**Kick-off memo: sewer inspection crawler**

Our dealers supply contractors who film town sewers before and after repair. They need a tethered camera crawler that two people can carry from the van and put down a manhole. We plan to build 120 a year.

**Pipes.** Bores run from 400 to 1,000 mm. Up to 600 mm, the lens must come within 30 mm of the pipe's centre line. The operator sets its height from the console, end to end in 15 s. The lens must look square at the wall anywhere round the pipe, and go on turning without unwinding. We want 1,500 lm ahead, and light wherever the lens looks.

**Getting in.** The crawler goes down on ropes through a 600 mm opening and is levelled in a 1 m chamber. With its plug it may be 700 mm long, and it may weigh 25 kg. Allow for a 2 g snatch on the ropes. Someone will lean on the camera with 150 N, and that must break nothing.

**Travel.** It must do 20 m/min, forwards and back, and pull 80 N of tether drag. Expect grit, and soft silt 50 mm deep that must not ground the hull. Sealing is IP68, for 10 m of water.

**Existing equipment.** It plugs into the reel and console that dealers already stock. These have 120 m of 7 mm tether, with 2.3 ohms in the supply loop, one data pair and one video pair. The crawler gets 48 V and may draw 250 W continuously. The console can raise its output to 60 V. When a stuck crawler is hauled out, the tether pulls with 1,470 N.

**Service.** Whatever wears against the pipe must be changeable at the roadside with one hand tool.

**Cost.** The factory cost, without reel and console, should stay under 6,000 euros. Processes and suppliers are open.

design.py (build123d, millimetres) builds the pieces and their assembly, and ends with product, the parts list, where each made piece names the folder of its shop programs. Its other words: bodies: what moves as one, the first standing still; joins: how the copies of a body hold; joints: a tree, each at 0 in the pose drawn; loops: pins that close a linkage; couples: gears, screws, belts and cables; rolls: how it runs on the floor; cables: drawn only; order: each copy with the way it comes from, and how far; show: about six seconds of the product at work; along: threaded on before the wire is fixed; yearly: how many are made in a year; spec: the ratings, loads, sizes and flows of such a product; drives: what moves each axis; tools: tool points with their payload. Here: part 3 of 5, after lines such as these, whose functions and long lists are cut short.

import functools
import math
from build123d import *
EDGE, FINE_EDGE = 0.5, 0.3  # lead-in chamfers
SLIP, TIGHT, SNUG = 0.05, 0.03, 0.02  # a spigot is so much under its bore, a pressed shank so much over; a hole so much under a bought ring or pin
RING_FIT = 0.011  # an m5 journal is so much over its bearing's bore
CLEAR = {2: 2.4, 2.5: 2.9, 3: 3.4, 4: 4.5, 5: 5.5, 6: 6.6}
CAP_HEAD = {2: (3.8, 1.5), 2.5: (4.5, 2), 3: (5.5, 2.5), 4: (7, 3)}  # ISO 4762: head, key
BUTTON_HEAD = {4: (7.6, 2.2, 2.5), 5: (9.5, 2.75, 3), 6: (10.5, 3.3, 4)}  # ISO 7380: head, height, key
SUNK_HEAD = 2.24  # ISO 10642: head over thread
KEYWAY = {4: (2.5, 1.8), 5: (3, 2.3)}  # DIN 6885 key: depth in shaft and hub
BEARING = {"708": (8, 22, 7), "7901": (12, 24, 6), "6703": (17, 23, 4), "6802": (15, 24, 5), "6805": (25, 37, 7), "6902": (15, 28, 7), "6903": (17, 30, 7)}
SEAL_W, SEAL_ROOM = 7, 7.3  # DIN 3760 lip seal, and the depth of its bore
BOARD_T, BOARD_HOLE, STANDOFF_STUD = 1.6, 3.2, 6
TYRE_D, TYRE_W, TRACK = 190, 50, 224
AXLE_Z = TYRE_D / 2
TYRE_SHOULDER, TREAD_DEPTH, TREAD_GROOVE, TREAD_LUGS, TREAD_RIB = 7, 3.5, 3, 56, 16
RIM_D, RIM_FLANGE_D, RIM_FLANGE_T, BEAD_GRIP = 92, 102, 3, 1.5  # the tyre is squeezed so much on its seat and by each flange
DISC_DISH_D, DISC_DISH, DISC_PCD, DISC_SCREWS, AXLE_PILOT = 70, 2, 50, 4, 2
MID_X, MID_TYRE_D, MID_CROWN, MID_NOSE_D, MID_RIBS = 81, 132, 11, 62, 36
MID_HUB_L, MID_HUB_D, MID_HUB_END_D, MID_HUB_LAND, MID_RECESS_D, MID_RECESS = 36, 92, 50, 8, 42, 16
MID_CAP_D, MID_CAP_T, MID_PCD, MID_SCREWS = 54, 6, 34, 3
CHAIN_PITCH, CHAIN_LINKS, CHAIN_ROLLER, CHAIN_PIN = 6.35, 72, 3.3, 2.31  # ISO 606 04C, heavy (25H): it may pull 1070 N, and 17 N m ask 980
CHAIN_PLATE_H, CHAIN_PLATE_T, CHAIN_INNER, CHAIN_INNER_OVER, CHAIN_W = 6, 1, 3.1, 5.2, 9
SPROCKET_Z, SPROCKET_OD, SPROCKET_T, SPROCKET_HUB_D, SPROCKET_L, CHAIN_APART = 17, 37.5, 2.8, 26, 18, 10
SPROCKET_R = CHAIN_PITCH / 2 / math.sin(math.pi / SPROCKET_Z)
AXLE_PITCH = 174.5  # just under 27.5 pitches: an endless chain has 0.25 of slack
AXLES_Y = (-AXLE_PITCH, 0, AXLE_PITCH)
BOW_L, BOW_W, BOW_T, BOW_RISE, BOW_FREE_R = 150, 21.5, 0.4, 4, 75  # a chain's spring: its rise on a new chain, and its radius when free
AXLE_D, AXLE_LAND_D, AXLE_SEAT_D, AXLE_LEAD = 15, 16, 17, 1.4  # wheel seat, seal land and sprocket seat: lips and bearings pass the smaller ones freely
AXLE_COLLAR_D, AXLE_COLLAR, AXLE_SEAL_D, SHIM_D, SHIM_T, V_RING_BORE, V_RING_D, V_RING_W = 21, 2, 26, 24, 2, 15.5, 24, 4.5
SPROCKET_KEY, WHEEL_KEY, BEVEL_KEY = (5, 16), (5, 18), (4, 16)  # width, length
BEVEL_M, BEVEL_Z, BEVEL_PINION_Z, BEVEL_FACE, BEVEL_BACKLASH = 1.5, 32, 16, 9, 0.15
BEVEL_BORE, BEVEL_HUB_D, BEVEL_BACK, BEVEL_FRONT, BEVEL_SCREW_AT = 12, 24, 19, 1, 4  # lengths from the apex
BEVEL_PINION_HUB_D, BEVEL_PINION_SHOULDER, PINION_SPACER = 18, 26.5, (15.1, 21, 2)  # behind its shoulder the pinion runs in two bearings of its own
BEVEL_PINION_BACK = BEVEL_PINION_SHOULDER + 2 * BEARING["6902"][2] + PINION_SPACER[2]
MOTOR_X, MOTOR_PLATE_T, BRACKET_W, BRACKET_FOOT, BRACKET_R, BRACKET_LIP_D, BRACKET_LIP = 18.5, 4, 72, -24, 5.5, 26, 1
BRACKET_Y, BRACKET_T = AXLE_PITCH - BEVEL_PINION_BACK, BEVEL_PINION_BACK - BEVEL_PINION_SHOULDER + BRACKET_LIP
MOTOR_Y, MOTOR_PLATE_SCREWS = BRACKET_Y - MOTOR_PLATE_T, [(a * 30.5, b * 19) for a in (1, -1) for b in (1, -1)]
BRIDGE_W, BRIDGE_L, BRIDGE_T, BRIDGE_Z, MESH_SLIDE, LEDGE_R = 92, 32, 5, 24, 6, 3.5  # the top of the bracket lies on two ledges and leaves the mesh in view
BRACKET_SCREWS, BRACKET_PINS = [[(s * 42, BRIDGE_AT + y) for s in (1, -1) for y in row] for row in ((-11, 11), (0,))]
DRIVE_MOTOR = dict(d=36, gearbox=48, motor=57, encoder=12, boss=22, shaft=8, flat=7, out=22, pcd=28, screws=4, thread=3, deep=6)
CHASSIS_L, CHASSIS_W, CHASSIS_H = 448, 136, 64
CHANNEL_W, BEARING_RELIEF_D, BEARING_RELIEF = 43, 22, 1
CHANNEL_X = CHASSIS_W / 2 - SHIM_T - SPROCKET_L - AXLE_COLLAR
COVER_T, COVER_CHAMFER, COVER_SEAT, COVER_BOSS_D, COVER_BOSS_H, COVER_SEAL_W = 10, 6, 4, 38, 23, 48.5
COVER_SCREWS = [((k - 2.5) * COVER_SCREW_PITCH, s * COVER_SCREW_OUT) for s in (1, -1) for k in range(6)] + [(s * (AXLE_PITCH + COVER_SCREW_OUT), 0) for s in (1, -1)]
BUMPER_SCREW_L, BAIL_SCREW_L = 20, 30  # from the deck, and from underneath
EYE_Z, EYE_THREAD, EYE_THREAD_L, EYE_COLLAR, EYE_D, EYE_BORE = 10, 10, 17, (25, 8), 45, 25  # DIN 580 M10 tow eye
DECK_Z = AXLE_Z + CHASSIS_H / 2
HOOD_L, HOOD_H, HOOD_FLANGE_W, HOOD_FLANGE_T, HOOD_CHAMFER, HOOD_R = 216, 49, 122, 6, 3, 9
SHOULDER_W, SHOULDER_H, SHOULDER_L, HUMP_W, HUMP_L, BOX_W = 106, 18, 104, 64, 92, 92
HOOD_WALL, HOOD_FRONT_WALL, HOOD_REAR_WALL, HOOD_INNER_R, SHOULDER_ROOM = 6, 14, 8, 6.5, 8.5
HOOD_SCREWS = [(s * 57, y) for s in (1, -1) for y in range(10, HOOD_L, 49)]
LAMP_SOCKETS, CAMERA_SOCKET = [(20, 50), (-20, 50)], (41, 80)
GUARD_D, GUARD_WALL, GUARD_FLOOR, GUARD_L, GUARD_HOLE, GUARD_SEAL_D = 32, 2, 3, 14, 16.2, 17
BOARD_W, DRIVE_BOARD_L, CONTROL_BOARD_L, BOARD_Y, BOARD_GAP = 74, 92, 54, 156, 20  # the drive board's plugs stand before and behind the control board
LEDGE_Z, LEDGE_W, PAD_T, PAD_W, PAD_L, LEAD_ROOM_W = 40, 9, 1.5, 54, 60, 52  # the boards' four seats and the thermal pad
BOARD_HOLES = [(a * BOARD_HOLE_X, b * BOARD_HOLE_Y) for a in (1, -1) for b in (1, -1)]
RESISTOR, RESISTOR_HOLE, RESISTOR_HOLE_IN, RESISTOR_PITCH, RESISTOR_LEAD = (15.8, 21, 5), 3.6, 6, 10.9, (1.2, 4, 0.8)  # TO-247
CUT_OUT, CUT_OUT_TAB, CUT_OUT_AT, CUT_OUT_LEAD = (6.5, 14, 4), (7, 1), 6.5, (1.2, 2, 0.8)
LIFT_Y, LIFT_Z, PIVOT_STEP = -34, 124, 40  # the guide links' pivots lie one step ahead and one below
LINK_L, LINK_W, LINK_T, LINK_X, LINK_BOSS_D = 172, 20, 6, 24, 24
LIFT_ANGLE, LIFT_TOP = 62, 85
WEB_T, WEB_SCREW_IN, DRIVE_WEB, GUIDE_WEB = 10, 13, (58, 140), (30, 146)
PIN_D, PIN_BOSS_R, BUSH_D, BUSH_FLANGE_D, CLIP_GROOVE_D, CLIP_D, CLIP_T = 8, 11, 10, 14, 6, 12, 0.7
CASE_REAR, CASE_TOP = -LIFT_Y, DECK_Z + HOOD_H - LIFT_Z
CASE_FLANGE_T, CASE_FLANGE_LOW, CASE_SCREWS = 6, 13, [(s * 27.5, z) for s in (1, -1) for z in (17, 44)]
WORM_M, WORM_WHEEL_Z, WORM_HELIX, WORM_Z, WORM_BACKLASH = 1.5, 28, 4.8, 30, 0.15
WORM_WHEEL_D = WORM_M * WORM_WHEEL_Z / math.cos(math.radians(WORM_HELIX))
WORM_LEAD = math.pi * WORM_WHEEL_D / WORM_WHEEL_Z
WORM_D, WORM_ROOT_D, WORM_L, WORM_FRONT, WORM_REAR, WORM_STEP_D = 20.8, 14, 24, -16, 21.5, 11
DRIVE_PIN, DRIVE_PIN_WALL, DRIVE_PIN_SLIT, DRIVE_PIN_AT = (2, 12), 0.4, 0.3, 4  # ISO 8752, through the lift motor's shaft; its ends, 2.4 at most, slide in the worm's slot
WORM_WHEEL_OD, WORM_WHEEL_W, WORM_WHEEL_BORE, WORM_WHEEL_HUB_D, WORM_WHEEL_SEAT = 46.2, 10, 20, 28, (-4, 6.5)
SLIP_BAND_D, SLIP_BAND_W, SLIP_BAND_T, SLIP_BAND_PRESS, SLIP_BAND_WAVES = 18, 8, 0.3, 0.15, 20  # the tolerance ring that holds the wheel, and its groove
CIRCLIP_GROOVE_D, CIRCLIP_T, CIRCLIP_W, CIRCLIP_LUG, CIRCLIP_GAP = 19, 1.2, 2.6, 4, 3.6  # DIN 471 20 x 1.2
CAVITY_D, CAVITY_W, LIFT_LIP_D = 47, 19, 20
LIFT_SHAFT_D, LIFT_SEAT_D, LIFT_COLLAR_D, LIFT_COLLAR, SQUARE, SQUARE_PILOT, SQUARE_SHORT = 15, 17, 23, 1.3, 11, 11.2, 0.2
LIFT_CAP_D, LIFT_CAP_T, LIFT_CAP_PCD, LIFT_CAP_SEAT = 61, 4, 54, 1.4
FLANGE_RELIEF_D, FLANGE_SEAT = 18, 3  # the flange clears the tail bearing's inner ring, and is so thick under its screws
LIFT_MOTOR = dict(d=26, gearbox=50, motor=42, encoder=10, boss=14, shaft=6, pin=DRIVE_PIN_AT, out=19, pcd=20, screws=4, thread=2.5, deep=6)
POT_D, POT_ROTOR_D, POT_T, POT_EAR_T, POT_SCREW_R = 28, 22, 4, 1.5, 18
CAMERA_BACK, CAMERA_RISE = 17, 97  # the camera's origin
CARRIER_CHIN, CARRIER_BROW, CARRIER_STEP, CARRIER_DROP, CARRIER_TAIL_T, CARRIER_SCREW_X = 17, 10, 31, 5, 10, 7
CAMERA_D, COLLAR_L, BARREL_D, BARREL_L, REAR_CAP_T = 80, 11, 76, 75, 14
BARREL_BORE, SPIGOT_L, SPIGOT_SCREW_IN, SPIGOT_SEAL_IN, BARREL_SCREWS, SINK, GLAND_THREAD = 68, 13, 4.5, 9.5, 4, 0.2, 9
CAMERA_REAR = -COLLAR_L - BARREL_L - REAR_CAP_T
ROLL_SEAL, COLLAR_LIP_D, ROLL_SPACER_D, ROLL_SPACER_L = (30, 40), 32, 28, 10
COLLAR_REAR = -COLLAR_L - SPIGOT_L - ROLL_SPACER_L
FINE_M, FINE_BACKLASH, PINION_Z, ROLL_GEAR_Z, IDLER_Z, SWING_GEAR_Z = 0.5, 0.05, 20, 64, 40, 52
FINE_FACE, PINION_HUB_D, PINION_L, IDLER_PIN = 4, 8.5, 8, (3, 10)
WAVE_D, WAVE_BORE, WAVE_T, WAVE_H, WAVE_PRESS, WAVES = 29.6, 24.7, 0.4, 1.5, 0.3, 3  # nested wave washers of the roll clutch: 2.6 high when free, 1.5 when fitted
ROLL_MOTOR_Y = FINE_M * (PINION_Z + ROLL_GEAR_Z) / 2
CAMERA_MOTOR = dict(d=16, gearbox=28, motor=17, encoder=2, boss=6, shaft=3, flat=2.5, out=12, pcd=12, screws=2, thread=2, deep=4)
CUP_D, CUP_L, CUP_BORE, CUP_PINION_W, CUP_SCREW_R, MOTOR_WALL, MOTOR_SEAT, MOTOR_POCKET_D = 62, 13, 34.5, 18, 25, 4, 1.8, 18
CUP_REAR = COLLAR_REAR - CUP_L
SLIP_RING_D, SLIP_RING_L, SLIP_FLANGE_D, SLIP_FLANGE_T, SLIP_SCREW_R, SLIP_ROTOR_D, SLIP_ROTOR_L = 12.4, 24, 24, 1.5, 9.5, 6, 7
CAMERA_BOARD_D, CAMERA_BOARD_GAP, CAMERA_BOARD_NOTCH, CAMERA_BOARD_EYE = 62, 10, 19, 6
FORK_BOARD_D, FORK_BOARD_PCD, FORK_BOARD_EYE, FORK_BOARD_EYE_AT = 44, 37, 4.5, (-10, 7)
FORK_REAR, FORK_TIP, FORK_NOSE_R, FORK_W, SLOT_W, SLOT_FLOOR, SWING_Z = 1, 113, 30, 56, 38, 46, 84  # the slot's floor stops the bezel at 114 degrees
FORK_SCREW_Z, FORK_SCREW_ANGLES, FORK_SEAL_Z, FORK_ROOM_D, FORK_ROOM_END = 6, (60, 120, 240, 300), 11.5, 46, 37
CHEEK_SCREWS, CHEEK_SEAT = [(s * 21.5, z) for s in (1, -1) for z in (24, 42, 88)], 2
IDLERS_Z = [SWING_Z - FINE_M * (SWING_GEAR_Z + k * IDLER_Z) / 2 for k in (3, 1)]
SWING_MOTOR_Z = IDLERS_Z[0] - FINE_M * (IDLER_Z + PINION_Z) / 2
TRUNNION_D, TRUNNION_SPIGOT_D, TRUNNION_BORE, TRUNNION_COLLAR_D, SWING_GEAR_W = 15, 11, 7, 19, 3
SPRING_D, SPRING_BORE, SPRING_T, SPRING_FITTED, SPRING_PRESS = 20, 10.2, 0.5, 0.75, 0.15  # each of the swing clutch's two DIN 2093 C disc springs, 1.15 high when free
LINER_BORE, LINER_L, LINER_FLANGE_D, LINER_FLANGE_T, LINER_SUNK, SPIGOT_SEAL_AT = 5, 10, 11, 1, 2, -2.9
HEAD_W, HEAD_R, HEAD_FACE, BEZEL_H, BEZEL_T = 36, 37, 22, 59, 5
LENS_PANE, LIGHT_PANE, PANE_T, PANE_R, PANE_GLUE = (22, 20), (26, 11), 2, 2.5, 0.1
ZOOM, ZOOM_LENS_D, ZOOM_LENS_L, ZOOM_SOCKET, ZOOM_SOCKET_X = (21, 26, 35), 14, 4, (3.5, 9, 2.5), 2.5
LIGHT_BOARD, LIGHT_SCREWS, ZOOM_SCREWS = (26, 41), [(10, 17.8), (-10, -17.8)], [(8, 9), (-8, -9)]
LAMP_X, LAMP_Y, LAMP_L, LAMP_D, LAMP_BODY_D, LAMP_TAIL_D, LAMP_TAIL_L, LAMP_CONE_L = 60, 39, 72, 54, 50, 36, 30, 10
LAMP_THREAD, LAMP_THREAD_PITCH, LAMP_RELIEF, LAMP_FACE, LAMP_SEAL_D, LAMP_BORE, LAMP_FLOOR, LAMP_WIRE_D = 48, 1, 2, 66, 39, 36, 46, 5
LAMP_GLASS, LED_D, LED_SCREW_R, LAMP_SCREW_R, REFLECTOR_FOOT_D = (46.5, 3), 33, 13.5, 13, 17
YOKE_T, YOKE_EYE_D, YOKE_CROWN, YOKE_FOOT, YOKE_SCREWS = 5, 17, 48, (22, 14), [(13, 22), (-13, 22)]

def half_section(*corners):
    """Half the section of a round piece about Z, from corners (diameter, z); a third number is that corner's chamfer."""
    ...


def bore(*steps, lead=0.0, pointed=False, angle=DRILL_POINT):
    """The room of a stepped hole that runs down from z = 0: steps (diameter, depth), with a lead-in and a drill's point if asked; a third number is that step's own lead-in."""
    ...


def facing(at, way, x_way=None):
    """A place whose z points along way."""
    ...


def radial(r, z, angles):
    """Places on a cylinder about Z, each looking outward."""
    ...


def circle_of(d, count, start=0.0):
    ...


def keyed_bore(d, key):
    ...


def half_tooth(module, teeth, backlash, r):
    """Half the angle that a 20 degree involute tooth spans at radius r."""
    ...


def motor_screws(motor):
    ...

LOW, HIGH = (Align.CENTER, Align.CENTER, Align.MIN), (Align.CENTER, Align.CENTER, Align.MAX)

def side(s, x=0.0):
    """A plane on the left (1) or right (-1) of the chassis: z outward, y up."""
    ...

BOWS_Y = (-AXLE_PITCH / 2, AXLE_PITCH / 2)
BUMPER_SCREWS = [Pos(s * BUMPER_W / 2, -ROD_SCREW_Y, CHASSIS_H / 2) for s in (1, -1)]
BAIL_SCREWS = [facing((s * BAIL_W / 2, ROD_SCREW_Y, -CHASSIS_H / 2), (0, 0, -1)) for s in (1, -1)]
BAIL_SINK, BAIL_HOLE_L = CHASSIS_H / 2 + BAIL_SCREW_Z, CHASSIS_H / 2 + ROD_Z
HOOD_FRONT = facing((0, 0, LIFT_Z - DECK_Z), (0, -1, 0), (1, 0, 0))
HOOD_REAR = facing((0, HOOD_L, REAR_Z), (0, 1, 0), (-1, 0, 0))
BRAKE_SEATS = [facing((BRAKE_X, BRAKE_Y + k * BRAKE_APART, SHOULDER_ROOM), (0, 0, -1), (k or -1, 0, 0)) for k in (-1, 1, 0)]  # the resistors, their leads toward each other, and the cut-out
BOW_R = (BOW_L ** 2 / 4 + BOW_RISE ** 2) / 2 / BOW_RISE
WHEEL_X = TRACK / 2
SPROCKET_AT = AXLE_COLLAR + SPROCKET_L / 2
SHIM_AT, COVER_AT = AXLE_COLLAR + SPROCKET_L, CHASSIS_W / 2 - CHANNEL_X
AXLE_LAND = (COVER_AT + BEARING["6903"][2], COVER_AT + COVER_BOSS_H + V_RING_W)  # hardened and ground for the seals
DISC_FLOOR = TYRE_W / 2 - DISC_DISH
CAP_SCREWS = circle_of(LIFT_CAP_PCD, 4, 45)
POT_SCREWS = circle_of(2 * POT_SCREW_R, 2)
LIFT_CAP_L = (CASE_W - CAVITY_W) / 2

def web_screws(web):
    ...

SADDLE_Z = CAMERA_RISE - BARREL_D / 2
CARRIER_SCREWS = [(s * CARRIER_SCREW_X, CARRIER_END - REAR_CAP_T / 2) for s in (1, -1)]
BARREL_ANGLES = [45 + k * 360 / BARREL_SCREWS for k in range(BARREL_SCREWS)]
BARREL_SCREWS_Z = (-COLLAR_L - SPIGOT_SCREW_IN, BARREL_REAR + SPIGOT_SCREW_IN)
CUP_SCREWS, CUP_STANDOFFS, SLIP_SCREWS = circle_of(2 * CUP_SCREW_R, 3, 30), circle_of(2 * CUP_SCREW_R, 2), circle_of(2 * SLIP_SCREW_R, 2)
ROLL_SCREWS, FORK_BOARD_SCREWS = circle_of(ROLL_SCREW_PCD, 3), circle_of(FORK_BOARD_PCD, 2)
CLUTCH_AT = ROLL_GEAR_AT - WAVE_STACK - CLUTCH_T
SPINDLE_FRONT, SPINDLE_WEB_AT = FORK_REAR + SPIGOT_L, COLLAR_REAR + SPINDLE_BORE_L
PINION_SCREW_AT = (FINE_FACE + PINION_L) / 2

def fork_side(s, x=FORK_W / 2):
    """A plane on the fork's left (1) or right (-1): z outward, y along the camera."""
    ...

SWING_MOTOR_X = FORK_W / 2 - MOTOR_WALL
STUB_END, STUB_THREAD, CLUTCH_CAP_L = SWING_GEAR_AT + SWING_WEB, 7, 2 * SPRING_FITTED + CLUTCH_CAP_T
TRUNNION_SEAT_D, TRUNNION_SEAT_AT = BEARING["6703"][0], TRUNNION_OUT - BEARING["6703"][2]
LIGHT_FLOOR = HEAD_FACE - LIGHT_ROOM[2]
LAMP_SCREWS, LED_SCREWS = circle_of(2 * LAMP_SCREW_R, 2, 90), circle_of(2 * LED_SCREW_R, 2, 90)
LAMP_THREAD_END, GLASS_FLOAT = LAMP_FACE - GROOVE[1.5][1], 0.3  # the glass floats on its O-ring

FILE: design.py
def make_fork_board():
    with BuildPart() as board:
        with BuildSketch():
            Circle(FORK_BOARD_D / 2)
            with Locations(FORK_BOARD_EYE_AT):
                Circle(FORK_BOARD_EYE / 2, mode=Mode.SUBTRACT)
            with Locations(*FORK_BOARD_SCREWS):
                Circle(1.1, mode=Mode.SUBTRACT)
        extrude(amount=BOARD_T)
    return board.part


def make_light_board():
    with BuildPart() as board:
        with BuildSketch():
            RectangleRounded(*LIGHT_BOARD, 2.5)
            Circle(ZOOM_LENS_D / 2 + 0.25, mode=Mode.SUBTRACT)
            with Locations(*LIGHT_SCREWS, *ZOOM_SCREWS):
                Circle(1.1, mode=Mode.SUBTRACT)
        extrude(amount=BOARD_T)
    return board.part


# ================================================================ bought parts
def hexagon(across_flats, z):
    with BuildSketch(Plane.XY.offset(z)) as section:
        RegularPolygon(across_flats / 2, 6, major_radius=False)
    return section.sketch


def screw(d, length, head, top, key, socket):
    with BuildPart() as part:
        revolve(half_section((0, -length), (d, -length, 0.12 * d), *head, (0, top)), Axis.Z)
        extrude(hexagon(key, top), -socket, mode=Mode.SUBTRACT)
    return part.part


@functools.cache
def cap_screw(d, length):
    head, key = CAP_HEAD[d]
    return screw(d, length, [(d, 0), (head, 0), (head, d, 0.1 * d)], d, key, 0.55 * d)


@functools.cache
def button_screw(d, length):
    head, h, key = BUTTON_HEAD[d]
    return screw(d, length, [(d, 0), (head, 0), (head, 0.15 * h), (0.9 * head, 0.45 * h), (0.72 * head, 0.8 * h), (0.5 * head, h)], h, key, 0.6 * h)


@functools.cache
def sunk_screw(d, length):
    return screw(d, length, [(d, (1 - SUNK_HEAD) * d / 2), (SUNK_HEAD * d, 0)], 0, (d + 1) / 2, 0.44 * d)


@functools.cache
def set_screw(d, length):
    return screw(d, length, [(d, 0)], 0, d / 2, 0.39 * length)


def ring(inner, outer, height, edge=0.0):
    chamfered = (edge,) * bool(edge)
    with BuildPart() as part:
        revolve(half_section((inner, 0, *chamfered), (outer, 0, *chamfered), (outer, height, *chamfered), (inner, height, *chamfered)), Axis.Z)
    return part.part


def dowel(d, length):
    with BuildPart() as part:
        Cylinder(d / 2, length, align=LOW)
        chamfer(part.edges(), 0.1 * d)
    return part.part


def make_drive_pin():
    """A slotted spring pin: it bears 2.8 kN in double shear, and the lift's peak asks 0.55."""
    d, length = DRIVE_PIN
    with BuildPart() as pin:
        add(dowel(d, length))
        Cylinder(d / 2 - DRIVE_PIN_WALL, length, align=LOW, mode=Mode.SUBTRACT)
        Box(d, DRIVE_PIN_SLIT, length, align=(Align.MIN, Align.CENTER, Align.MIN), mode=Mode.SUBTRACT)
    return pin.part


@functools.cache
def bearing_ring(name, outer):
    d, od, w = BEARING[name]
    race, rim = d + 0.32 * (od - d), d + 0.7 * (od - d)
    shields = [(rim, w), (rim, w - FINE_EDGE), (race + 0.6, w - FINE_EDGE), (race + 0.6, FINE_EDGE), (rim, FINE_EDGE), (rim, 0)]
    corners = [(od, 0, FINE_EDGE), (od, w, FINE_EDGE), *shields] if outer else [(d, 0, FINE_EDGE), (race, 0), (race, w), (d, w, FINE_EDGE)]
    with BuildPart() as part:
        revolve(half_section(*corners), Axis.Z)
    return part.part


@functools.cache
def lip_seal(d, od, twin=False, w=SEAL_W):
    """DIN 3760, its closed face on z = 0 and its lip toward the pressure; a twin has a lip toward each side."""
    case = [(1, 0.9), (0.93, 1), (0.76, 1), (0.72, 0.95), (0.72, 0.58 if twin else 0.28)]
    lip = [(0.3, 0.58)] if twin else [(0.3, 0.28), (0.25, 0.42), (0.3, 0.56)]
    lip += [(0.36, 0.8), (0.3, 0.95), (0.23, 0.95), (0, 0.72), (0.2, 0.55 if twin else 0.28)]
    front = [(d + a * (od - d), b * w) for a, b in case] + [(d + 2 * a * w, b * w) for a, b in lip]
    back = [(x, w - z) for x, z in reversed(front)] if twin else [(d + 0.44 * w, 0), (d + 0.93 * (od - d), 0), (od, 0.1 * w)]
    with BuildPart() as seal:
        revolve(half_section(*front, *back), Axis.Z)
    return seal.part


def make_v_ring():
    """Turns with the axle; its lip wipes the cover's boss on z = 0 and keeps the grit from the seals."""
    d, w = AXLE_LAND_D, V_RING_W
    with BuildPart() as wiper:
        revolve(half_section((V_RING_BORE, 1.7), (V_RING_BORE, w), (V_RING_D - 3, w), (V_RING_D - 1, 2.4), (d + 2.4, 2.4), (V_RING_D, 0.5), (V_RING_D, 0), (V_RING_D - 1, 0), (d + 1.5, 1.7)), Axis.Z)
    return wiper.part


def worm_gap(z):
    """The gap on +X that a hob of the worm's shape leaves at height z in the wheel: each point of its flank cuts when its normal passes through the pitch point."""
    pitch, twist, lean = WORM_WHEEL_D / 2, WORM_LEAD / math.tau, math.tan(math.radians(20))
    floor = math.sqrt((WORM_D / 2 + WORM_M / 4) ** 2 - z ** 2) + pitch - WORM_Z

    def flank(s, depth):
        reach = WORM_Z - pitch + depth
        r = math.hypot(reach, z)
        at = s * (WORM_LEAD / 4 + WORM_BACKLASH / 2 - (r - WORM_Z + pitch) * lean) + twist * math.atan2(z, reach)
        touch = depth / (s * lean * reach / r + twist * z / r ** 2)
        return Vector(pitch - depth, at), Vector(pitch - depth, touch).rotate(Axis.Z, math.degrees((at - touch) / pitch))

    with BuildSketch(Plane.XY.offset(z)) as gap:
        with BuildLine():
            sides = [Spline(*[flank(s, floor - k * (floor + 1.4 * WORM_M) / 5)[1] for k in range(6)]) for s in (1, -1)]
            Polyline(sides[0] @ 0, flank(1, floor)[0], flank(-1, floor)[0], sides[1] @ 0)
            Line(sides[0] @ 1, sides[1] @ 1)
        make_face()
    return gap.sketch

def make_worm_wheel():
    """Throated, so that the worm bears along a line."""
    half, (collar, clip) = WORM_WHEEL_W / 2, WORM_WHEEL_SEAT
    with BuildPart() as gap:
        loft([worm_gap(k * (half + 0.1) / 2) for k in range(-2, 3)])
    with BuildPart() as wheel:
        revolve(half_section((WORM_WHEEL_BORE, collar, EDGE), (LIFT_COLLAR_D + 1, collar), (LIFT_COLLAR_D + 1, -half), (WORM_WHEEL_OD, -half), (WORM_WHEEL_OD, half),
                             (WORM_WHEEL_HUB_D, half), (WORM_WHEEL_HUB_D, clip), (WORM_WHEEL_BORE, clip)), Axis.Z)
        Torus(WORM_Z, WORM_Z - WORM_WHEEL_D / 2 - WORM_M, mode=Mode.SUBTRACT)
        with PolarLocations(0, WORM_WHEEL_Z, 180 / WORM_WHEEL_Z):
            add(gap.part, mode=Mode.SUBTRACT)
    return wheel.part


def make_tolerance_ring():
    """An open band of spring steel; its waves are drawn a little into the wheel that they press."""
    step, low, high = 360 / (SLIP_BAND_WAVES + 0.6), SLIP_BAND_D / 2, WORM_WHEEL_BORE / 2 + SLIP_BAND_PRESS - SLIP_BAND_T
    wave = [(r, (k + a) * step) for k in range(SLIP_BAND_WAVES) for r, a in ((low, 0.1), (high, 0.45), (high, 0.55), (low, 0.9))]
    with BuildPart() as band:
        with BuildSketch():
            Polygon(*[polar(r + SLIP_BAND_T, a) for r, a in wave], *[polar(r, a) for r, a in reversed(wave)], align=None)
        extrude(amount=SLIP_BAND_W)
    return band.part


def make_circlip():
    floor, lug = CIRCLIP_GROOVE_D / 2, (CIRCLIP_GAP + CIRCLIP_LUG) / 2
    with BuildPart() as clip:
        with BuildSketch():
            with Locations((0, 0.2 * CIRCLIP_W)):
                Circle(floor + 0.8 * CIRCLIP_W)
            Rectangle(CIRCLIP_GAP + 2 * CIRCLIP_LUG, floor + CIRCLIP_LUG, align=(Align.CENTER, Align.MAX))
            Circle(floor + CIRCLIP_LUG, mode=Mode.INTERSECT)
            Circle(floor, mode=Mode.SUBTRACT)
            Rectangle(CIRCLIP_GAP, CIRCLIP_GROOVE_D, align=(Align.CENTER, Align.MAX), mode=Mode.SUBTRACT)
            with Locations((lug, -floor - 1.4), (-lug, -floor - 1.4)):
                Circle(1, mode=Mode.SUBTRACT)
        extrude(amount=CIRCLIP_T)
    return clip.part


def make_wave_washer():
    """Three waves; drawn a little over its working height, into the gear that it presses."""
    rise = (WAVE_H + WAVE_PRESS - WAVE_T) / 2
    rims = [Edge.make_spline([(*polar(d / 2, a), rise + polar(rise, 3 * a)[0]) for a in range(0, 360, 10)], periodic=True) for d in (WAVE_BORE, WAVE_D)]
    with BuildPart() as washer:
        extrude(Face.make_surface_from_curves(*rims), amount=WAVE_T, dir=(0, 0, 1))
    return washer.part


def make_disc_spring():
    """Its rim lies on z = 0; drawn a little over its working height, into what it presses."""
    high = SPRING_FITTED + SPRING_PRESS
    with BuildPart() as spring:
        revolve(half_section((SPRING_D, 0), (SPRING_D, SPRING_T), (SPRING_BORE, high), (SPRING_BORE, high - SPRING_T)), Axis.Z)
    return spring.part


def make_lead_liner():
    """Its flange seats on z = 0."""
    end = LINER_FLANGE_T - LINER_L
    with BuildPart() as liner:
        revolve(half_section((LINER_BORE, end), (TRUNNION_BORE, end, EDGE), (TRUNNION_BORE, 0), (LINER_FLANGE_D, 0), (LINER_FLANGE_D, LINER_FLANGE_T), (LINER_BORE, LINER_FLANGE_T, FINE_EDGE)), Axis.Z)
    return liner.part


@functools.cache
def o_ring(inner, cord):
    with BuildPart() as part:
        Torus((inner + cord) / 2, cord / 2)
    return part.part


def laid_o_ring(line, cord):
    """An O-ring as it lies in its groove."""
    path = line.face().outer_wire()
    with BuildPart() as part:
        with BuildSketch(Plane(origin=path @ 0, z_dir=path % 0)):
            Circle(cord / 2)
        sweep(path=path)
    return part.part


@functools.cache
def parallel_key(width, length):
    with BuildPart() as key:
        with BuildSketch():
            SlotOverall(length, width)
        extrude(amount=width)
    return key.part


def make_e_clip():
    with BuildPart() as clip:
        with BuildSketch():
            Circle(CLIP_D / 2)
            Circle(CLIP_GROOVE_D / 2, mode=Mode.SUBTRACT)
            Polygon((0, -2.5), (1.7, -2.5), (CLIP_D / 2, -3.2), (CLIP_D / 2, 3.2), (1.7, 2.5), (0, 2.5), align=None, mode=Mode.SUBTRACT)
        extrude(amount=CLIP_T)
    return clip.part


@functools.cache
def standoff(length):
    with BuildPart() as post:
        extrude(hexagon(5.5, 0), length)
        Cylinder(1.5, STANDOFF_STUD, align=HIGH)
        with Locations((0, 0, length)):
            Cylinder(1.5, STANDOFF_STUD, align=HIGH, mode=Mode.SUBTRACT)
    return post.part


def tyre_section():
    bead, r, half = TYRE_W / 2 - RIM_FLANGE_T + BEAD_GRIP, TYRE_D / 2, TYRE_W / 2
    wall = [(RIM_FLANGE_D / 2 + 0.5, bead), (0.72 * TYRE_D / 2, half), (r - TYRE_SHOULDER - 2, half - 2)]
    with BuildSketch(Plane.XZ) as section:
        with BuildLine():
            Polyline((wall[0][0], -bead), (RIM_D / 2 - BEAD_GRIP, -bead), (RIM_D / 2 - BEAD_GRIP, bead), wall[0])
            ThreePointArc(*wall)
            ThreePointArc(*[(x, -z) for x, z in wall])
            crown = ThreePointArc((r - 0.4 * TYRE_SHOULDER, 0.62 * half), (r, 0), (r - 0.4 * TYRE_SHOULDER, -0.62 * half))
            TangentArc(crown @ 0, wall[2], tangent=-(crown % 0))
            TangentArc(crown @ 1, (wall[2][0], -wall[2][1]), tangent=crown % 1)
        make_face()
    return section.sketch


def make_tyre():
    """Block tread: shoulder lugs at half the pitch of the middle row."""
    floor, half = TYRE_D / 2 - TREAD_DEPTH, TYRE_W / 2 + 1
    edge, rib = floor - TYRE_SHOULDER - 4, TREAD_RIB / 2
    with BuildPart() as shoulders:
        for s in (1, -1):
            with BuildSketch(Plane.XZ):
                Polygon((floor, s * rib), (TYRE_D / 2 + 1, s * rib), (TYRE_D / 2 + 1, s * half), (edge, s * half), (edge + 5, s * 0.8 * half), (floor - 2, s * 0.6 * half), align=None)
            extrude(amount=TREAD_GROOVE / 2, both=True)
    with BuildPart() as tyre:
        revolve(tyre_section(), Axis.Z)
        for s in (1, -1):
            revolve(half_section((2 * floor - 1, s * rib - 1), (TYRE_D + 2, s * rib - 1), (TYRE_D + 2, s * rib + 1), (2 * floor - 1, s * rib + 1)), Axis.Z, mode=Mode.SUBTRACT)
        with PolarLocations(0, TREAD_LUGS, 1):
            add(shoulders.part, mode=Mode.SUBTRACT)
        with PolarLocations(floor, TREAD_LUGS // 2, 1):
            Box(2 * TREAD_DEPTH, TREAD_GROOVE, TREAD_RIB, align=(Align.MIN, Align.CENTER, Align.CENTER), mode=Mode.SUBTRACT)
    return tyre.part


CHAIN_BEND_R = BOW_R + BOW_T + CHAIN_PLATE_H / 2 + 0.01  # of the pins, as the plates ride over a bow
BOW_CENTRE = Vector(AXLE_PITCH / 2, CHANNEL_W / 2 - BOW_RISE + BOW_R)
CHAIN_SLANT = math.sqrt(BOW_CENTRE.length ** 2 - (SPROCKET_R + CHAIN_BEND_R) ** 2)
CHAIN_DIP = math.degrees(math.atan2(BOW_CENTRE.X, BOW_CENTRE.Y) - math.atan2(CHAIN_SLANT, SPROCKET_R + CHAIN_BEND_R))


def chain_links(first):
    """Where every second link lies: the chain starts on top of the sprocket at the origin, runs over one bow to the sprocket at x = AXLE_PITCH and comes back over the other."""
    far, dip = Vector(AXLE_PITCH, 0), CHAIN_DIP
    on = lambda centre, r, angle: centre + Vector(*polar(r, angle))
    line = lambda start, angle: (CHAIN_SLANT / CHAIN_PITCH, lambda t: on(start, t * CHAIN_SLANT, angle))
    wrap = lambda centre, angle, by: (by * SPROCKET_Z / 360, lambda t: on(centre, SPROCKET_R, angle - t * by))
    run = [wrap(Vector(), 90, dip), line(on(Vector(), SPROCKET_R, 90 - dip), -dip),
           (math.radians(2 * dip) * CHAIN_BEND_R / CHAIN_PITCH, lambda t: on(BOW_CENTRE, CHAIN_BEND_R, (2 * t - 1) * dip - 90)),
           line(on(BOW_CENTRE, CHAIN_BEND_R, dip - 90), dip), wrap(far, 90 + dip, 180 + dip)]
    spans = run + [(pitches, lambda t, spot_at=spot_at: far - spot_at(t)) for pitches, spot_at in run]
    pins, passed = [], 0
    for pitches, spot_at in spans:
        pins += [spot_at((k - passed) / pitches) for k in range(CHAIN_LINKS) if passed <= k < passed + pitches]
        passed += pitches
    return [Location((p + q) / 2, (0, 0, math.degrees(math.atan2(q.Y - p.Y, q.X - p.X)))) for p, q in zip(pins, pins[1:] + pins[:1])][first::2]


def make_chain():
    """Inner links with their rollers, joined by the outer links' plates and pins."""
    ends = [(-CHAIN_PITCH / 2, 0), (CHAIN_PITCH / 2, 0)]
    with BuildPart() as inner:
        with BuildSketch(Plane.XY.offset(CHAIN_INNER / 2), Plane.XY.offset(-CHAIN_INNER_OVER / 2)):
            SlotCenterToCenter(CHAIN_PITCH, CHAIN_PLATE_H)
        extrude(amount=(CHAIN_INNER_OVER - CHAIN_INNER) / 2)
        with Locations(*ends):
            Cylinder(CHAIN_ROLLER / 2, CHAIN_INNER)
    with BuildPart() as outer:
        with BuildSketch(Plane.XY.offset(CHAIN_INNER_OVER / 2 + SLIP), Plane.XY.offset(-CHAIN_INNER_OVER / 2 - SLIP - CHAIN_PLATE_T)):
            SlotCenterToCenter(CHAIN_PITCH, CHAIN_PLATE_H - 0.8)
        extrude(amount=CHAIN_PLATE_T)
        with Locations(*ends):
            Cylinder(CHAIN_PIN / 2, CHAIN_W)
    with BuildPart() as chain:
        for first, part in enumerate((inner.part, outer.part)):
            with Locations(*chain_links(first)):
                add(part)
    return chain.part


def bevel(teeth, mate, hub_d, back, bore_d, front=None):
    """A straight bevel gear with its apex at the origin and its hub toward -z; a tooth lies on +Y."""
    cone, length = math.atan2(teeth, mate), BEVEL_M * math.hypot(teeth, mate) / 2
    along, out = Vector(math.sin(cone), 0, -math.cos(cone)), Vector(math.cos(cone), 0, math.sin(cone))
    toe, spur = 1 - BEVEL_FACE / length, teeth / math.cos(cone)  # spur: the teeth of the spur gear on the back cone
    tip, base, pitch = along * length + out * BEVEL_M, along * length - out * (1.25 * BEVEL_M + 1.5), BEVEL_M * spur / 2
    flank = [polar(r, 180 / spur - half_tooth(BEVEL_M, spur, BEVEL_BACKLASH, r)) for r in (pitch + k * BEVEL_M for k in (-1.25, -0.8, -0.4, 0, 0.4, 0.8, 1.2))]
    gap = [along * length + out * (x - pitch) + Vector(0, s * y, 0) for s in (1, -1) for x, y in flank[::s]]
    nose = [(bore_d, -front, FINE_EDGE), (hub_d, -front, FINE_EDGE), (hub_d, toe * base.Z)] if front else [(bore_d, toe * base.Z)]
    with BuildPart() as space:
        loft([Face(Wire.make_polygon([p * k for p in gap])) for k in (toe - 0.02, 1.02)], ruled=True)
    with BuildPart() as gear:
        revolve(half_section(*nose, *[(2 * p.X, p.Z) for p in (base * toe, tip * toe, tip, base)], (hub_d, base.Z), (hub_d, -back, FINE_EDGE), (bore_d, -back, FINE_EDGE)), Axis.Z)
        with PolarLocations(0, teeth, 90 + 180 / teeth):
            add(space.part, mode=Mode.SUBTRACT)
    return gear.part


def make_bevel_gear():
    with BuildPart() as gear:
        add(bevel(BEVEL_Z, BEVEL_PINION_Z, BEVEL_HUB_D, BEVEL_BACK, BEVEL_BORE, BEVEL_FRONT))
        extrude(keyed_bore(BEVEL_BORE, BEVEL_KEY), BEVEL_BACK, dir=(0, 0, -1), mode=Mode.SUBTRACT)
        with Locations(*radial(BEVEL_HUB_D / 2, -BEVEL_SCREW_AT, [90])):
            add(bore((3, BEVEL_HUB_D / 2)), mode=Mode.SUBTRACT)
    return gear.part


def make_bevel_pinion():
    """Its shank is ground to m5 for the C3 bearings, and the flat of its bore takes the motor's torque."""
    flat, journal = DRIVE_MOTOR["flat"] - DRIVE_MOTOR["shaft"] / 2, BEARING["6902"][0] + RING_FIT
    with BuildPart() as pinion:
        add(bevel(BEVEL_PINION_Z, BEVEL_Z, BEVEL_PINION_HUB_D, BEVEL_PINION_SHOULDER + FINE_EDGE, DRIVE_MOTOR["shaft"]))
        split(bisect_by=Plane.XY.offset(-BEVEL_PINION_SHOULDER), keep=Keep.TOP)
        revolve(half_section((DRIVE_MOTOR["shaft"], -BEVEL_PINION_BACK, EDGE), (journal, -BEVEL_PINION_BACK, EDGE), (journal, -BEVEL_PINION_SHOULDER), (DRIVE_MOTOR["shaft"], -BEVEL_PINION_SHOULDER)), Axis.Z)
        with Locations((flat + SNUG, 0, EDGE - BEVEL_PINION_BACK)):
            Box(1.1, 5.4, DRIVE_MOTOR["out"] - MOTOR_PLATE_T - EDGE, align=(Align.MIN, Align.CENTER, Align.MIN))
    return pinion.part


def motor_length(m):
    return m["gearbox"] + m["motor"] + m["encoder"]


def gearmotor(m):
    """Planetary gearbox, motor and encoder; the gearbox's face lies on z = 0."""
    d, box, can = m["d"], -m["gearbox"], -m["gearbox"] - m["motor"]
    with BuildPart() as motor:
        revolve(half_section((0, -m["deep"]), (m["shaft"] + 0.1, -m["deep"]), (m["shaft"] + 0.1, 1.5), (m["boss"], 1.5, FINE_EDGE), (m["boss"], 0), (d, 0, FINE_EDGE), (d, box, FINE_EDGE),
                             (d - 1, box), (d - 1, can, EDGE), (0.85 * d, can), (0.85 * d, -motor_length(m), EDGE), (0, -motor_length(m))), Axis.Z)
        with Locations(*motor_screws(m)):
            Cylinder(m["thread"] / 2, m["deep"], align=HIGH, mode=Mode.SUBTRACT)
    return motor.part


def motor_shaft(m):
    """With its flat toward +X, or its cross hole along X."""
    with BuildPart() as shaft:
        revolve(half_section((0, -m["deep"]), (m["shaft"], -m["deep"]), (m["shaft"], m["out"], FINE_EDGE), (0, m["out"])), Axis.Z)
        if "pin" in m:
            with Locations((0, 0, m["pin"])):
                Cylinder((DRIVE_PIN[0] - SNUG) / 2, 2 * m["shaft"], rotation=(0, 90, 0), mode=Mode.SUBTRACT)
        else:
            with Locations((m["flat"] - m["shaft"] / 2, 0, 3)):
                Box(m["shaft"], m["shaft"], m["out"], align=(Align.MIN, Align.CENTER, Align.MIN), mode=Mode.SUBTRACT)
    return shaft.part


RESISTOR_TIP, CUT_OUT_TIP, BRAKE_LEAD_Z = RESISTOR[1] - RESISTOR_HOLE_IN + RESISTOR_LEAD[1], CUT_OUT[1] / 2 + CUT_OUT_LEAD[1], RESISTOR[2] / 2


def make_brake_resistor():
    """Its insulated back lies on z = 0, its screw stands on the origin, and its leads point to +y."""
    with BuildPart() as resistor:
        with Locations((0, -RESISTOR_HOLE_IN)):
            Box(*RESISTOR, align=(Align.CENTER, Align.MIN, Align.MIN))
        Cylinder(RESISTOR_HOLE / 2, RESISTOR[2], align=LOW, mode=Mode.SUBTRACT)
        with Locations(*[(s * RESISTOR_PITCH / 2, RESISTOR_TIP, BRAKE_LEAD_Z) for s in (1, -1)]):
            Box(*RESISTOR_LEAD, align=(Align.CENTER, Align.MAX, Align.CENTER))
    return resistor.part


def make_cut_out():
    """A bimetal switch with a lead at each end; its tab is screwed down on the origin."""
    with BuildPart() as switch:
        with BuildSketch():
            SlotCenterPoint((CUT_OUT_AT / 4, 0), (0, 0), CUT_OUT_TAB[0])
            Circle(CLEAR[3] / 2, mode=Mode.SUBTRACT)
        extrude(amount=CUT_OUT_TAB[1])
        with Locations((CUT_OUT_AT, 0)):
            Box(*CUT_OUT, align=LOW)
        with Locations((RESISTOR_PITCH / 2, 0, BRAKE_LEAD_Z)):
            Box(CUT_OUT_LEAD[0], 2 * CUT_OUT_TIP, CUT_OUT_LEAD[2])
    return switch.part


def make_angle_sensor():
    with BuildPart() as sensor:
        with BuildSketch():
            SlotCenterToCenter(2 * POT_SCREW_R, 6)
            with Locations(*POT_SCREWS):
                Circle(CLEAR[2] / 2, mode=Mode.SUBTRACT)
        extrude(amount=POT_EAR_T)
        Cylinder(POT_D / 2, POT_T, align=LOW)
        Cylinder(POT_ROTOR_D / 2 + SLIP, POT_T, align=LOW, mode=Mode.SUBTRACT)
    return sensor.part


def make_slip_ring():
    """The capsule's flange seats on z = 0, and its body points to +z."""
    with BuildPart() as capsule:
        revolve(half_section((0, -5), (8, -5), (8, -SLIP_FLANGE_T), (SLIP_FLANGE_D, -SLIP_FLANGE_T), (SLIP_FLANGE_D, 0), (SLIP_RING_D, 0), (SLIP_RING_D, SLIP_RING_L, EDGE),
                             (SLIP_ROTOR_D + 0.1, SLIP_RING_L), (SLIP_ROTOR_D + 0.1, SLIP_RING_L - SLIP_ROTOR_L), (0, SLIP_RING_L - SLIP_ROTOR_L)), Axis.Z)
        with Locations(*SLIP_SCREWS):
            Cylinder(CLEAR[2] / 2, SLIP_FLANGE_T, align=HIGH, mode=Mode.SUBTRACT)
    return capsule.part


def make_zoom_module():
    with BuildPart() as module:
        with BuildSketch():
            RectangleRounded(*ZOOM[:2], 2)
        extrude(amount=-ZOOM[2])
        revolve(half_section((0, 0), (ZOOM_LENS_D, 0), (ZOOM_LENS_D, ZOOM_LENS_L), (ZOOM_LENS_D - 3, ZOOM_LENS_L), (ZOOM_LENS_D - 5, ZOOM_LENS_L - 1), (0, ZOOM_LENS_L - 0.5)), Axis.Z)
        with Locations(*ZOOM_SCREWS):
            Cylinder(1, 5, align=HIGH, mode=Mode.SUBTRACT)
        with Locations(*[(s * ZOOM_SOCKET_X, 0, -ZOOM[2]) for s in (1, -1)]):  # for the light board's plug and the head's lead
            Box(*ZOOM_SOCKET, align=HIGH)
    return module.part


def slab(w, h, t, r):
    with BuildPart() as part:
        with BuildSketch():
            RectangleRounded(w, h, r)
        extrude(amount=t)
    return part.part


def pane(w, h):
    return slab(w - 2 * PANE_GLUE, h - 2 * PANE_GLUE, PANE_T, PANE_R - PANE_GLUE)


def make_led_module():
    with BuildPart() as module:
        with BuildSketch():
            Circle(LED_D / 2)
            Circle(LAMP_WIRE_D / 2, mode=Mode.SUBTRACT)
            with Locations(*LED_SCREWS):
                Circle(CLEAR[2.5] / 2, mode=Mode.SUBTRACT)
        extrude(amount=BOARD_T)
        with PolarLocations(5.5, 3):
            Cylinder(1.7, BOARD_T + 2, align=LOW)
    return module.part


def make_reflector():
    height, mouth = LAMP_FACE - GLASS_FLOAT - LAMP_FLOOR - BOARD_T, LAMP_BORE - 0.1
    with BuildPart() as reflector:
        revolve(half_section((REFLECTOR_FOOT_D - 1.6, 0), (REFLECTOR_FOOT_D, 0), (mouth, height - 1), (mouth, height), (mouth - 1.2, height)), Axis.Z)
    return reflector.part


def make_lamp_glass():
    with BuildPart() as glass:
        Cylinder(LAMP_GLASS[0] / 2, LAMP_GLASS[1], align=LOW)
        chamfer(glass.edges().filter_by(GeomType.CIRCLE), FINE_EDGE)
    return glass.part


FITTING_THREAD_L, GLAND_H = 6, 19


def make_gland():
    """M12 x 1.5 with its dome nut; the hexagon seats on z = 0."""
    with BuildPart() as gland:
        revolve(half_section((0, -FITTING_THREAD_L), (12, -FITTING_THREAD_L, EDGE), (12, 5.6), (13.4, 5.6), (13.4, GLAND_H, 2.5), (0, GLAND_H)), Axis.Z)
        extrude(hexagon(14, 0), 4.6)
        extrude(hexagon(14, 5.6), 6.5)
        Cylinder(3.25, 3 * GLAND_H, mode=Mode.SUBTRACT)
    return gland.part


def socket(d, thread_l, pins):
    """A watertight bulkhead socket with a key and pins; the hexagon seats on z = 0."""
    well = d - 4
    with BuildPart() as part:
        revolve(half_section((0, -thread_l - 2), (well, -thread_l - 2), (well, -thread_l), (d, -thread_l, EDGE), (d, d, EDGE), (well, d), (well, d / 2), (0, d / 2)), Axis.Z)
        extrude(hexagon(d + 2, 0), 3)
        with Locations(*[(x, y, d / 2) for x, y in circle_of(well / 2, pins)]):
            Cylinder(0.5, d / 4, align=LOW)
        with Locations((0, well / 2, d / 2)):
            Box(1.2, 1.6, d / 2, align=LOW)
    return part.part


def plug(d, cable, length):
    """Its coupling nut screws on the socket of that thread; a moulded boot leads the cable out."""
    nut = d + 3
    with BuildPart() as part:
        revolve(half_section((d, 4), (nut, 4, EDGE), (nut, d + 4, EDGE), (d, d + 4), (d, 0.65 * length), (cable + 1.5, length), (0, length), (0, d), (d, d)), Axis.Z)
        with Locations(*[(x, y, 5) for x, y in circle_of(nut + 0.6, 12, 15)]):
            Cylinder(0.8, d - 2, align=LOW, mode=Mode.SUBTRACT)
    return part.part


def make_fill_valve():
    with BuildPart() as valve:
        revolve(half_section((0, -HOOD_REAR_WALL), (8, -HOOD_REAR_WALL, EDGE), (8, 4), (13, 4, EDGE), (13, 15, 1), (0, 15)), Axis.Z)
        extrude(hexagon(12, 0), 3)
    return valve.part


def make_rear_camera():
    """Six white LEDs stand round its lens."""
    with BuildPart() as camera:
        revolve(half_section((0, -14), (12, -14, EDGE), (12, 0), (20, 0), (20, 9, EDGE), (18, 9), (18, 7.5), (11, 7.5), (11, 9), (9.5, 9), (8.5, 8), (0, 8.5)), Axis.Z)
        with Locations(*[(x, y, 7.5) for x, y in circle_of(14.5, 6)]):
            Cylinder(1.3, 1.2, align=LOW)
    return camera.part


GRIP_L, GRIP_FERRULE_D = 60, 12


def make_tether_grip(cable):
    with BuildPart() as grip:
        revolve(half_section((cable, 0), (GRIP_FERRULE_D, 0, EDGE), (GRIP_FERRULE_D, 10, EDGE), (cable + 2, 10), (cable + 2, GRIP_L, EDGE), (cable, GRIP_L)), Axis.Z)
    return grip.part


def make_tow_eye():
    """DIN 580 M10."""
    collar, height = EYE_COLLAR
    with BuildPart() as eye:
        revolve(half_section((0, -EYE_THREAD_L), (EYE_THREAD, -EYE_THREAD_L, 0.9), (EYE_THREAD, 0), (collar, 0), (collar, 0.45 * height), (0.22 * collar, height), (0, height)), Axis.Z)
        with Locations(Location((0, 0, EYE_D / 2 + 0.1), (90, 0, 0))):
            Torus((EYE_D + EYE_BORE) / 4, (EYE_D - EYE_BORE) / 4)
    return eye.part


# ================================================================ where things lie
SIDES = (1, -1)
SIDE_NAMES, AXLE_NAMES = ("left", "right"), ("front", "middle", "rear")
CHASSIS, HOOD, CASE = Pos(0, 0, AXLE_Z), Pos(0, 0, DECK_Z), Pos(0, LIFT_Y, LIFT_Z)
FLIP = Rot(0, 180, 0)
UP, DOWN, LEFT, RIGHT, AHEAD, BACK = (0, 0, 1), (0, 0, -1), (1, 0, 0), (-1, 0, 0), (0, -1, 0), (0, 1, 0)


def along(place, z):
    return place * Pos(0, 0, z)


def under(x, y, z):
    """A place that looks toward -z."""
    return facing((x, y, z), DOWN)


AXLE_TURN = 180 / SPROCKET_Z  # each chain starts on top of the middle sprocket, and reaches the end axle after 27.5 pitches


def axle_at(s, y):
    return CHASSIS * side(s, CHANNEL_X).location * Pos(s * y, 0) * Rot(0, 0, s * AXLE_TURN * y / AXLE_PITCH)


COVERS = [CHASSIS * side(s, CHASSIS_W / 2).location for s in SIDES]
AXLES = [axle_at(s, y) for s in SIDES for y in AXLES_Y]
FRONT_AXLES, MIDDLE_AXLES, DRIVE_AXLES = AXLES[0::3], AXLES[1::3], AXLES[2::3]
WHEELS = [along(axle_at(s, y), WHEEL_X - CHANNEL_X) for s in SIDES for y in AXLES_Y[::2]]
MIDDLE_WHEELS = [along(place, MID_X - CHANNEL_X) for place in MIDDLE_AXLES]
AXLE_SEALS = [along(place, AXLE_LAND[0] + SEAL_ROOM) * turn for place in AXLES for turn in (FLIP, Location())]  # back to back: one holds gas and grease, one the water
CHAINS = [facing((s * (CHANNEL_X + SPROCKET_AT + k * CHAIN_APART / 2), 0, AXLE_Z), (-k, 0, 0), (0, -k, 0)) for s in SIDES for k in (1, -1)]
BOWS = [CHASSIS * facing((s * (CHANNEL_X + COVER_AT / 2), y, k * CHANNEL_W / 2), (0, 0, -k), (0, s * k, 0)) for s in SIDES for y in BOWS_Y for k in (1, -1)]
BEVELS = [along(place, MOTOR_X - CHANNEL_X) * FLIP for place in DRIVE_AXLES]
BRACKET = CHASSIS * facing((0, BRACKET_Y, 0), BACK, RIGHT)
MOTOR_PLATE = along(BRACKET, -MOTOR_PLATE_T)
DRIVE_MOTORS = [MOTOR_PLATE * Pos(-s * MOTOR_X, 0) * Rot(0, 0, 90 * s) for s in SIDES]
DRIVE_SHAFTS = [place * Rot(0, 0, (s * AXLE_TURN * BEVEL_Z + 180) / BEVEL_PINION_Z) for s, place in zip(SIDES, DRIVE_MOTORS)]
BEVEL_PINIONS = [along(place, AXLE_PITCH - MOTOR_Y) for place in DRIVE_SHAFTS]

REAR_WALL = HOOD * HOOD_REAR
TETHER_SOCKET = along(REAR_WALL, GUARD_FLOOR)
TETHER_GRIP = facing((0, 365, 66), (0, 1, -0.6), LEFT)  # leaves the tether 40 of slack when the bridle is taut
SOCKETS = [HOOD * Pos(x, y, HOOD_H) for x, y in LAMP_SOCKETS] + [HOOD * Pos(*CAMERA_SOCKET, SHOULDER_H)]
TETHER_D, TETHER_PLUG_L, LEAD_D, PLUG_L, BOOT_L = 7, 62, 6, 30, 44
DRIVE_BOARD = HOOD * facing((0, BOARD_Y, LEDGE_Z), DOWN, LEFT)
CONTROL_BOARD = along(DRIVE_BOARD, BOARD_T + BOARD_GAP)
*RESISTORS, BRAKE_CUT_OUT = [HOOD * seat for seat in BRAKE_SEATS]

LINK_WAY = Vector(0, -polar(1, LIFT_ANGLE)[0], polar(1, LIFT_ANGLE)[1])
DRIVE_PIVOT = Vector(0, LIFT_Y, LIFT_Z)
GUIDE_PIVOT = DRIVE_PIVOT - Vector(0, PIVOT_STEP, PIVOT_STEP)
DRIVE_TOP, GUIDE_TOP = DRIVE_PIVOT + LINK_WAY * LINK_L, GUIDE_PIVOT + LINK_WAY * LINK_L
DRIVE_FRAME, GUIDE_FRAME = facing(DRIVE_PIVOT, LEFT, LINK_WAY), facing(GUIDE_PIVOT, LEFT, LINK_WAY)
DRIVE_LINKS, GUIDE_LINKS = [[facing(pivot + Vector(s * LINK_X, 0, 0), (s, 0, 0), LINK_WAY) for s in SIDES] for pivot in (DRIVE_PIVOT, GUIDE_PIVOT)]
PINS = [facing(at, LEFT, DOWN) for at in (GUIDE_PIVOT, GUIDE_TOP, DRIVE_TOP)]
LIFT_CAP, SENSOR = CASE * side(1, CAVITY_W / 2).location, CASE * side(1, -CAVITY_W / 2).location
WORM = CASE * facing((0, 0, WORM_Z), BACK, RIGHT) * Rot(0, 0, (90 - LIFT_ANGLE) * WORM_WHEEL_Z % 360 - 90)
LIFT_FLANGE = CASE * facing((0, CASE_REAR, WORM_Z), AHEAD, LEFT)
CARRIER = Pos(GUIDE_TOP)
END_WASHER = (5.3, 15, 1.2)  # ISO 7093
SLEEVE = (2, 2.7, 26)  # shrunk on the angle sensor's lead where it passes case and flange

CAMERA = CARRIER * Location((0, CAMERA_BACK, CAMERA_RISE), (90, 0, 0))
CUP = along(CAMERA, CUP_REAR)
PINION_PLAY = 0.4
CAMERA_MOTORS = [CUP * Pos(0, ROLL_MOTOR_Y), CAMERA * fork_side(1, SWING_MOTOR_X).location * Pos(0, SWING_MOTOR_Z)]
CAMERA_SHAFTS = [CAMERA_MOTORS[0] * Rot(0, 0, 90 + 180 / PINION_Z), CAMERA_MOTORS[1] * Rot(0, 0, 180 / PINION_Z)]
PINIONS = [along(CAMERA_SHAFTS[0], MOTOR_WALL + PINION_PLAY + PINION_L) * Rot(180, 0, 0), along(CAMERA_SHAFTS[1], MOTOR_WALL + PINION_PLAY)]
CAMERA_BOARD, FORK_BOARD = along(CUP, -CAMERA_BOARD_GAP) * FLIP, along(CAMERA, SPINDLE_FRONT)
FORK_SIDES = [CAMERA * fork_side(s).location for s in SIDES]
IDLERS = [FORK_SIDES[0] * Pos(0, z) * Rot(0, 0, k * 180 / IDLER_Z) for k, z in enumerate(IDLERS_Z)]
TRUNNIONS = [CAMERA * fork_side(s, HEAD_W / 2).location * Pos(0, SWING_Z) for s in SIDES]
HEAD = along(CAMERA, SWING_Z)
PANES = along(HEAD, HEAD_FACE + BEZEL_T - PANE_T)
YOKE = along(CAMERA, CAMERA_REAR - YOKE_T)
LAMPS = [CAMERA * Pos(s * LAMP_X, LAMP_Y, CAMERA_REAR) for s in SIDES]

BEARINGS = {  # size, places
    "Inner axle bearing": ("6902", [along(place, -BEARING["6902"][2]) for place in AXLES]),
    "Outer axle bearing": ("6903", [along(place, COVER_AT) for place in AXLES]),
    "Pinion bearing": ("6902", [along(place, z) for place in BEVEL_PINIONS for z in (-BEVEL_PINION_SHOULDER - BEARING["6902"][2], -BEVEL_PINION_BACK)]),
    "Lift bearing": ("6802", [CASE * side(s, CAVITY_W / 2).location for s in SIDES]),
    "Worm nose bearing": ("708", [along(WORM, WORM_FRONT - BEARING["708"][2])]),
    "Worm tail bearing": ("7901", [along(WORM, WORM_REAR)]),
    "Roll bearing": ("6805", [along(CAMERA, COLLAR_REAR + k * (BEARING["6805"][2] + ROLL_SPACER_L)) for k in (1, 0)]),
    "Swing bearing": ("6703", [along(place, TRUNNION_SEAT_AT) for place in TRUNNIONS]),
}
SCREW_KINDS = {"ISO4762": cap_screw, "ISO7380": button_screw, "ISO10642": sunk_screw, "ISO4026": set_screw}

SCREWS = {  # standard, thread, length, places
    "Cover screw": ("ISO4762", 3, 10, [cover * Pos(x, y, COVER_SEAT) for cover in COVERS for x, y in COVER_SCREWS]),
    "Bracket screw": ("ISO7380", 4, 12, [CHASSIS * Pos(x, BRACKET_Y + y, BRIDGE_Z + BRIDGE_T) for x, y in BRACKET_SCREWS]),
    "Motor plate screw": ("ISO4762", 4, 12, [MOTOR_PLATE * under(x, y, 0) for x, y in MOTOR_PLATE_SCREWS]),
    "Drive motor screw": ("ISO10642", 3, 8, [motor * Pos(x, y, MOTOR_PLATE_T - SINK) for motor in DRIVE_MOTORS for x, y in motor_screws(DRIVE_MOTOR)]),
    "Bevel gear set screw": ("ISO4026", 3, 4, [gear * radial(BEVEL_BORE / 2 - KEYWAY[4][0] + BEVEL_KEY[0] + 4, -BEVEL_SCREW_AT, [90])[0] for gear in BEVELS]),
    "Disc screw": ("ISO10642", 4, 16, [wheel * Pos(x, y, DISC_FLOOR) for wheel in WHEELS for x, y in circle_of(DISC_PCD, DISC_SCREWS, 45)]),
    "Hub cap screw": ("ISO10642", 4, 16, [wheel * Pos(x, y, MID_HUB_L + MID_CAP_T) for wheel in MIDDLE_WHEELS for x, y in circle_of(MID_PCD, MID_SCREWS, 30)]),
    "Wheel screw": ("ISO7380", 6, 16, [along(place, MID_X + MID_HUB_L + MID_CAP_T - CHANNEL_X if k % 3 == 1 else WHEEL_X + DISC_FLOOR - CHANNEL_X) for k, place in enumerate(AXLES)]),
    "Bumper screw": ("ISO10642", 4, BUMPER_SCREW_L, [CHASSIS * along(place, -SINK) for place in BUMPER_SCREWS]),
    "Bail screw": ("ISO4762", 4, BAIL_SCREW_L, [CHASSIS * along(place, -BAIL_SINK) for place in BAIL_SCREWS]),
    "Hood screw": ("ISO4762", 4, 12, [HOOD * Pos(x, y, HOOD_FLANGE_T) for x, y in HOOD_SCREWS]),
    "Control board screw": ("ISO4762", 3, 6, [CONTROL_BOARD * Pos(x, y, BOARD_T) for x, y in BOARD_HOLES]),
    "Resistor screw": ("ISO4762", 3, 10, [along(place, RESISTOR[2]) for place in RESISTORS]),
    "Cut-out screw": ("ISO4762", 3, 6, [along(BRAKE_CUT_OUT, CUT_OUT_TAB[1])]),
    "Case screw": ("ISO4762", 4, 12, [HOOD * HOOD_FRONT * Pos(x, z, CASE_FLANGE_T) for x, z in CASE_SCREWS]),
    "Lift cap screw": ("ISO4762", 2.5, 6, [LIFT_CAP * Pos(x, y, LIFT_CAP_L - LIFT_CAP_T + LIFT_CAP_SEAT) for x, y in CAP_SCREWS]),
    "Sensor screw": ("ISO4762", 2, 5, [SENSOR * Pos(x, y, POT_EAR_T) for x, y in POT_SCREWS]),
    "Lift motor screw": ("ISO4762", 2.5, 8, [LIFT_FLANGE * Pos(x, y, FLANGE_SEAT) for x, y in motor_screws(LIFT_MOTOR)]),
    "Shaft end screw": ("ISO7380", 5, 10, [along(place, LINK_T + END_WASHER[2]) for place in DRIVE_LINKS]),
    "Drive web screw": ("ISO10642", 4, 16, [place * Pos(x, 0, LINK_T) for place in DRIVE_LINKS for x in web_screws(DRIVE_WEB)]),
    "Guide web screw": ("ISO10642", 4, 16, [place * Pos(x, 0, LINK_T) for place in GUIDE_LINKS for x in web_screws(GUIDE_WEB)]),
    "Camera screw": ("ISO10642", 5, 20, [CARRIER * under(x, y, SADDLE_Z - CARRIER_TAIL_T) for x, y in CARRIER_SCREWS]),
    "Barrel screw": ("ISO10642", 3, 10, [CAMERA * place for z in BARREL_SCREWS_Z for place in radial(BARREL_D / 2 - SINK, z, BARREL_ANGLES)]),
    "Cup screw": ("ISO4762", 3, 20, [CUP * under(x, y, 0) for x, y in CUP_SCREWS]),
    "Clutch plate screw": ("ISO10642", 2.5, 8, [CAMERA * under(x, y, CLUTCH_AT) for x, y in ROLL_SCREWS]),
    "Swing clutch screw": ("ISO10642", 4, 8, [along(TRUNNIONS[0], STUB_END + CLUTCH_CAP_L)]),
    "Camera motor screw": ("ISO4762", 2, 5, [motor * Pos(x, y, MOTOR_SEAT) for motor in CAMERA_MOTORS for x, y in motor_screws(CAMERA_MOTOR)]),
    "Pinion set screw": ("ISO4026", 2, 3, [gear * radial(CAMERA_MOTOR["flat"] - CAMERA_MOTOR["shaft"] / 2 + 3, PINION_SCREW_AT, [0])[0] for gear in PINIONS]),
    "Slip ring screw": ("ISO4762", 2, 5, [CUP * under(x, y, -SLIP_FLANGE_T) for x, y in SLIP_SCREWS]),
    "Camera board screw": ("ISO4762", 3, 6, [CAMERA_BOARD * Pos(x, y, BOARD_T) for x, y in CUP_STANDOFFS]),
    "Fork board screw": ("ISO4762", 2, 5, [FORK_BOARD * Pos(x, y, BOARD_T) for x, y in FORK_BOARD_SCREWS]),
    "Fork screw": ("ISO10642", 3, 20, [CAMERA * place for place in radial(CAMERA_D / 2 - SINK, FORK_SCREW_Z, FORK_SCREW_ANGLES)]),
    "Cheek screw": ("ISO4762", 2.5, 6, [face * Pos(x, y, CHEEK_SEAT) for face in FORK_SIDES for x, y in CHEEK_SCREWS]),
    "Light board screw": ("ISO4762", 2, 5, [HEAD * Pos(x, y, LIGHT_FLOOR + BOARD_T) for x, y in LIGHT_SCREWS]),
    "Zoom screw": ("ISO4762", 2, 6, [HEAD * Pos(x, y, LIGHT_FLOOR + BOARD_T) for x, y in ZOOM_SCREWS]),
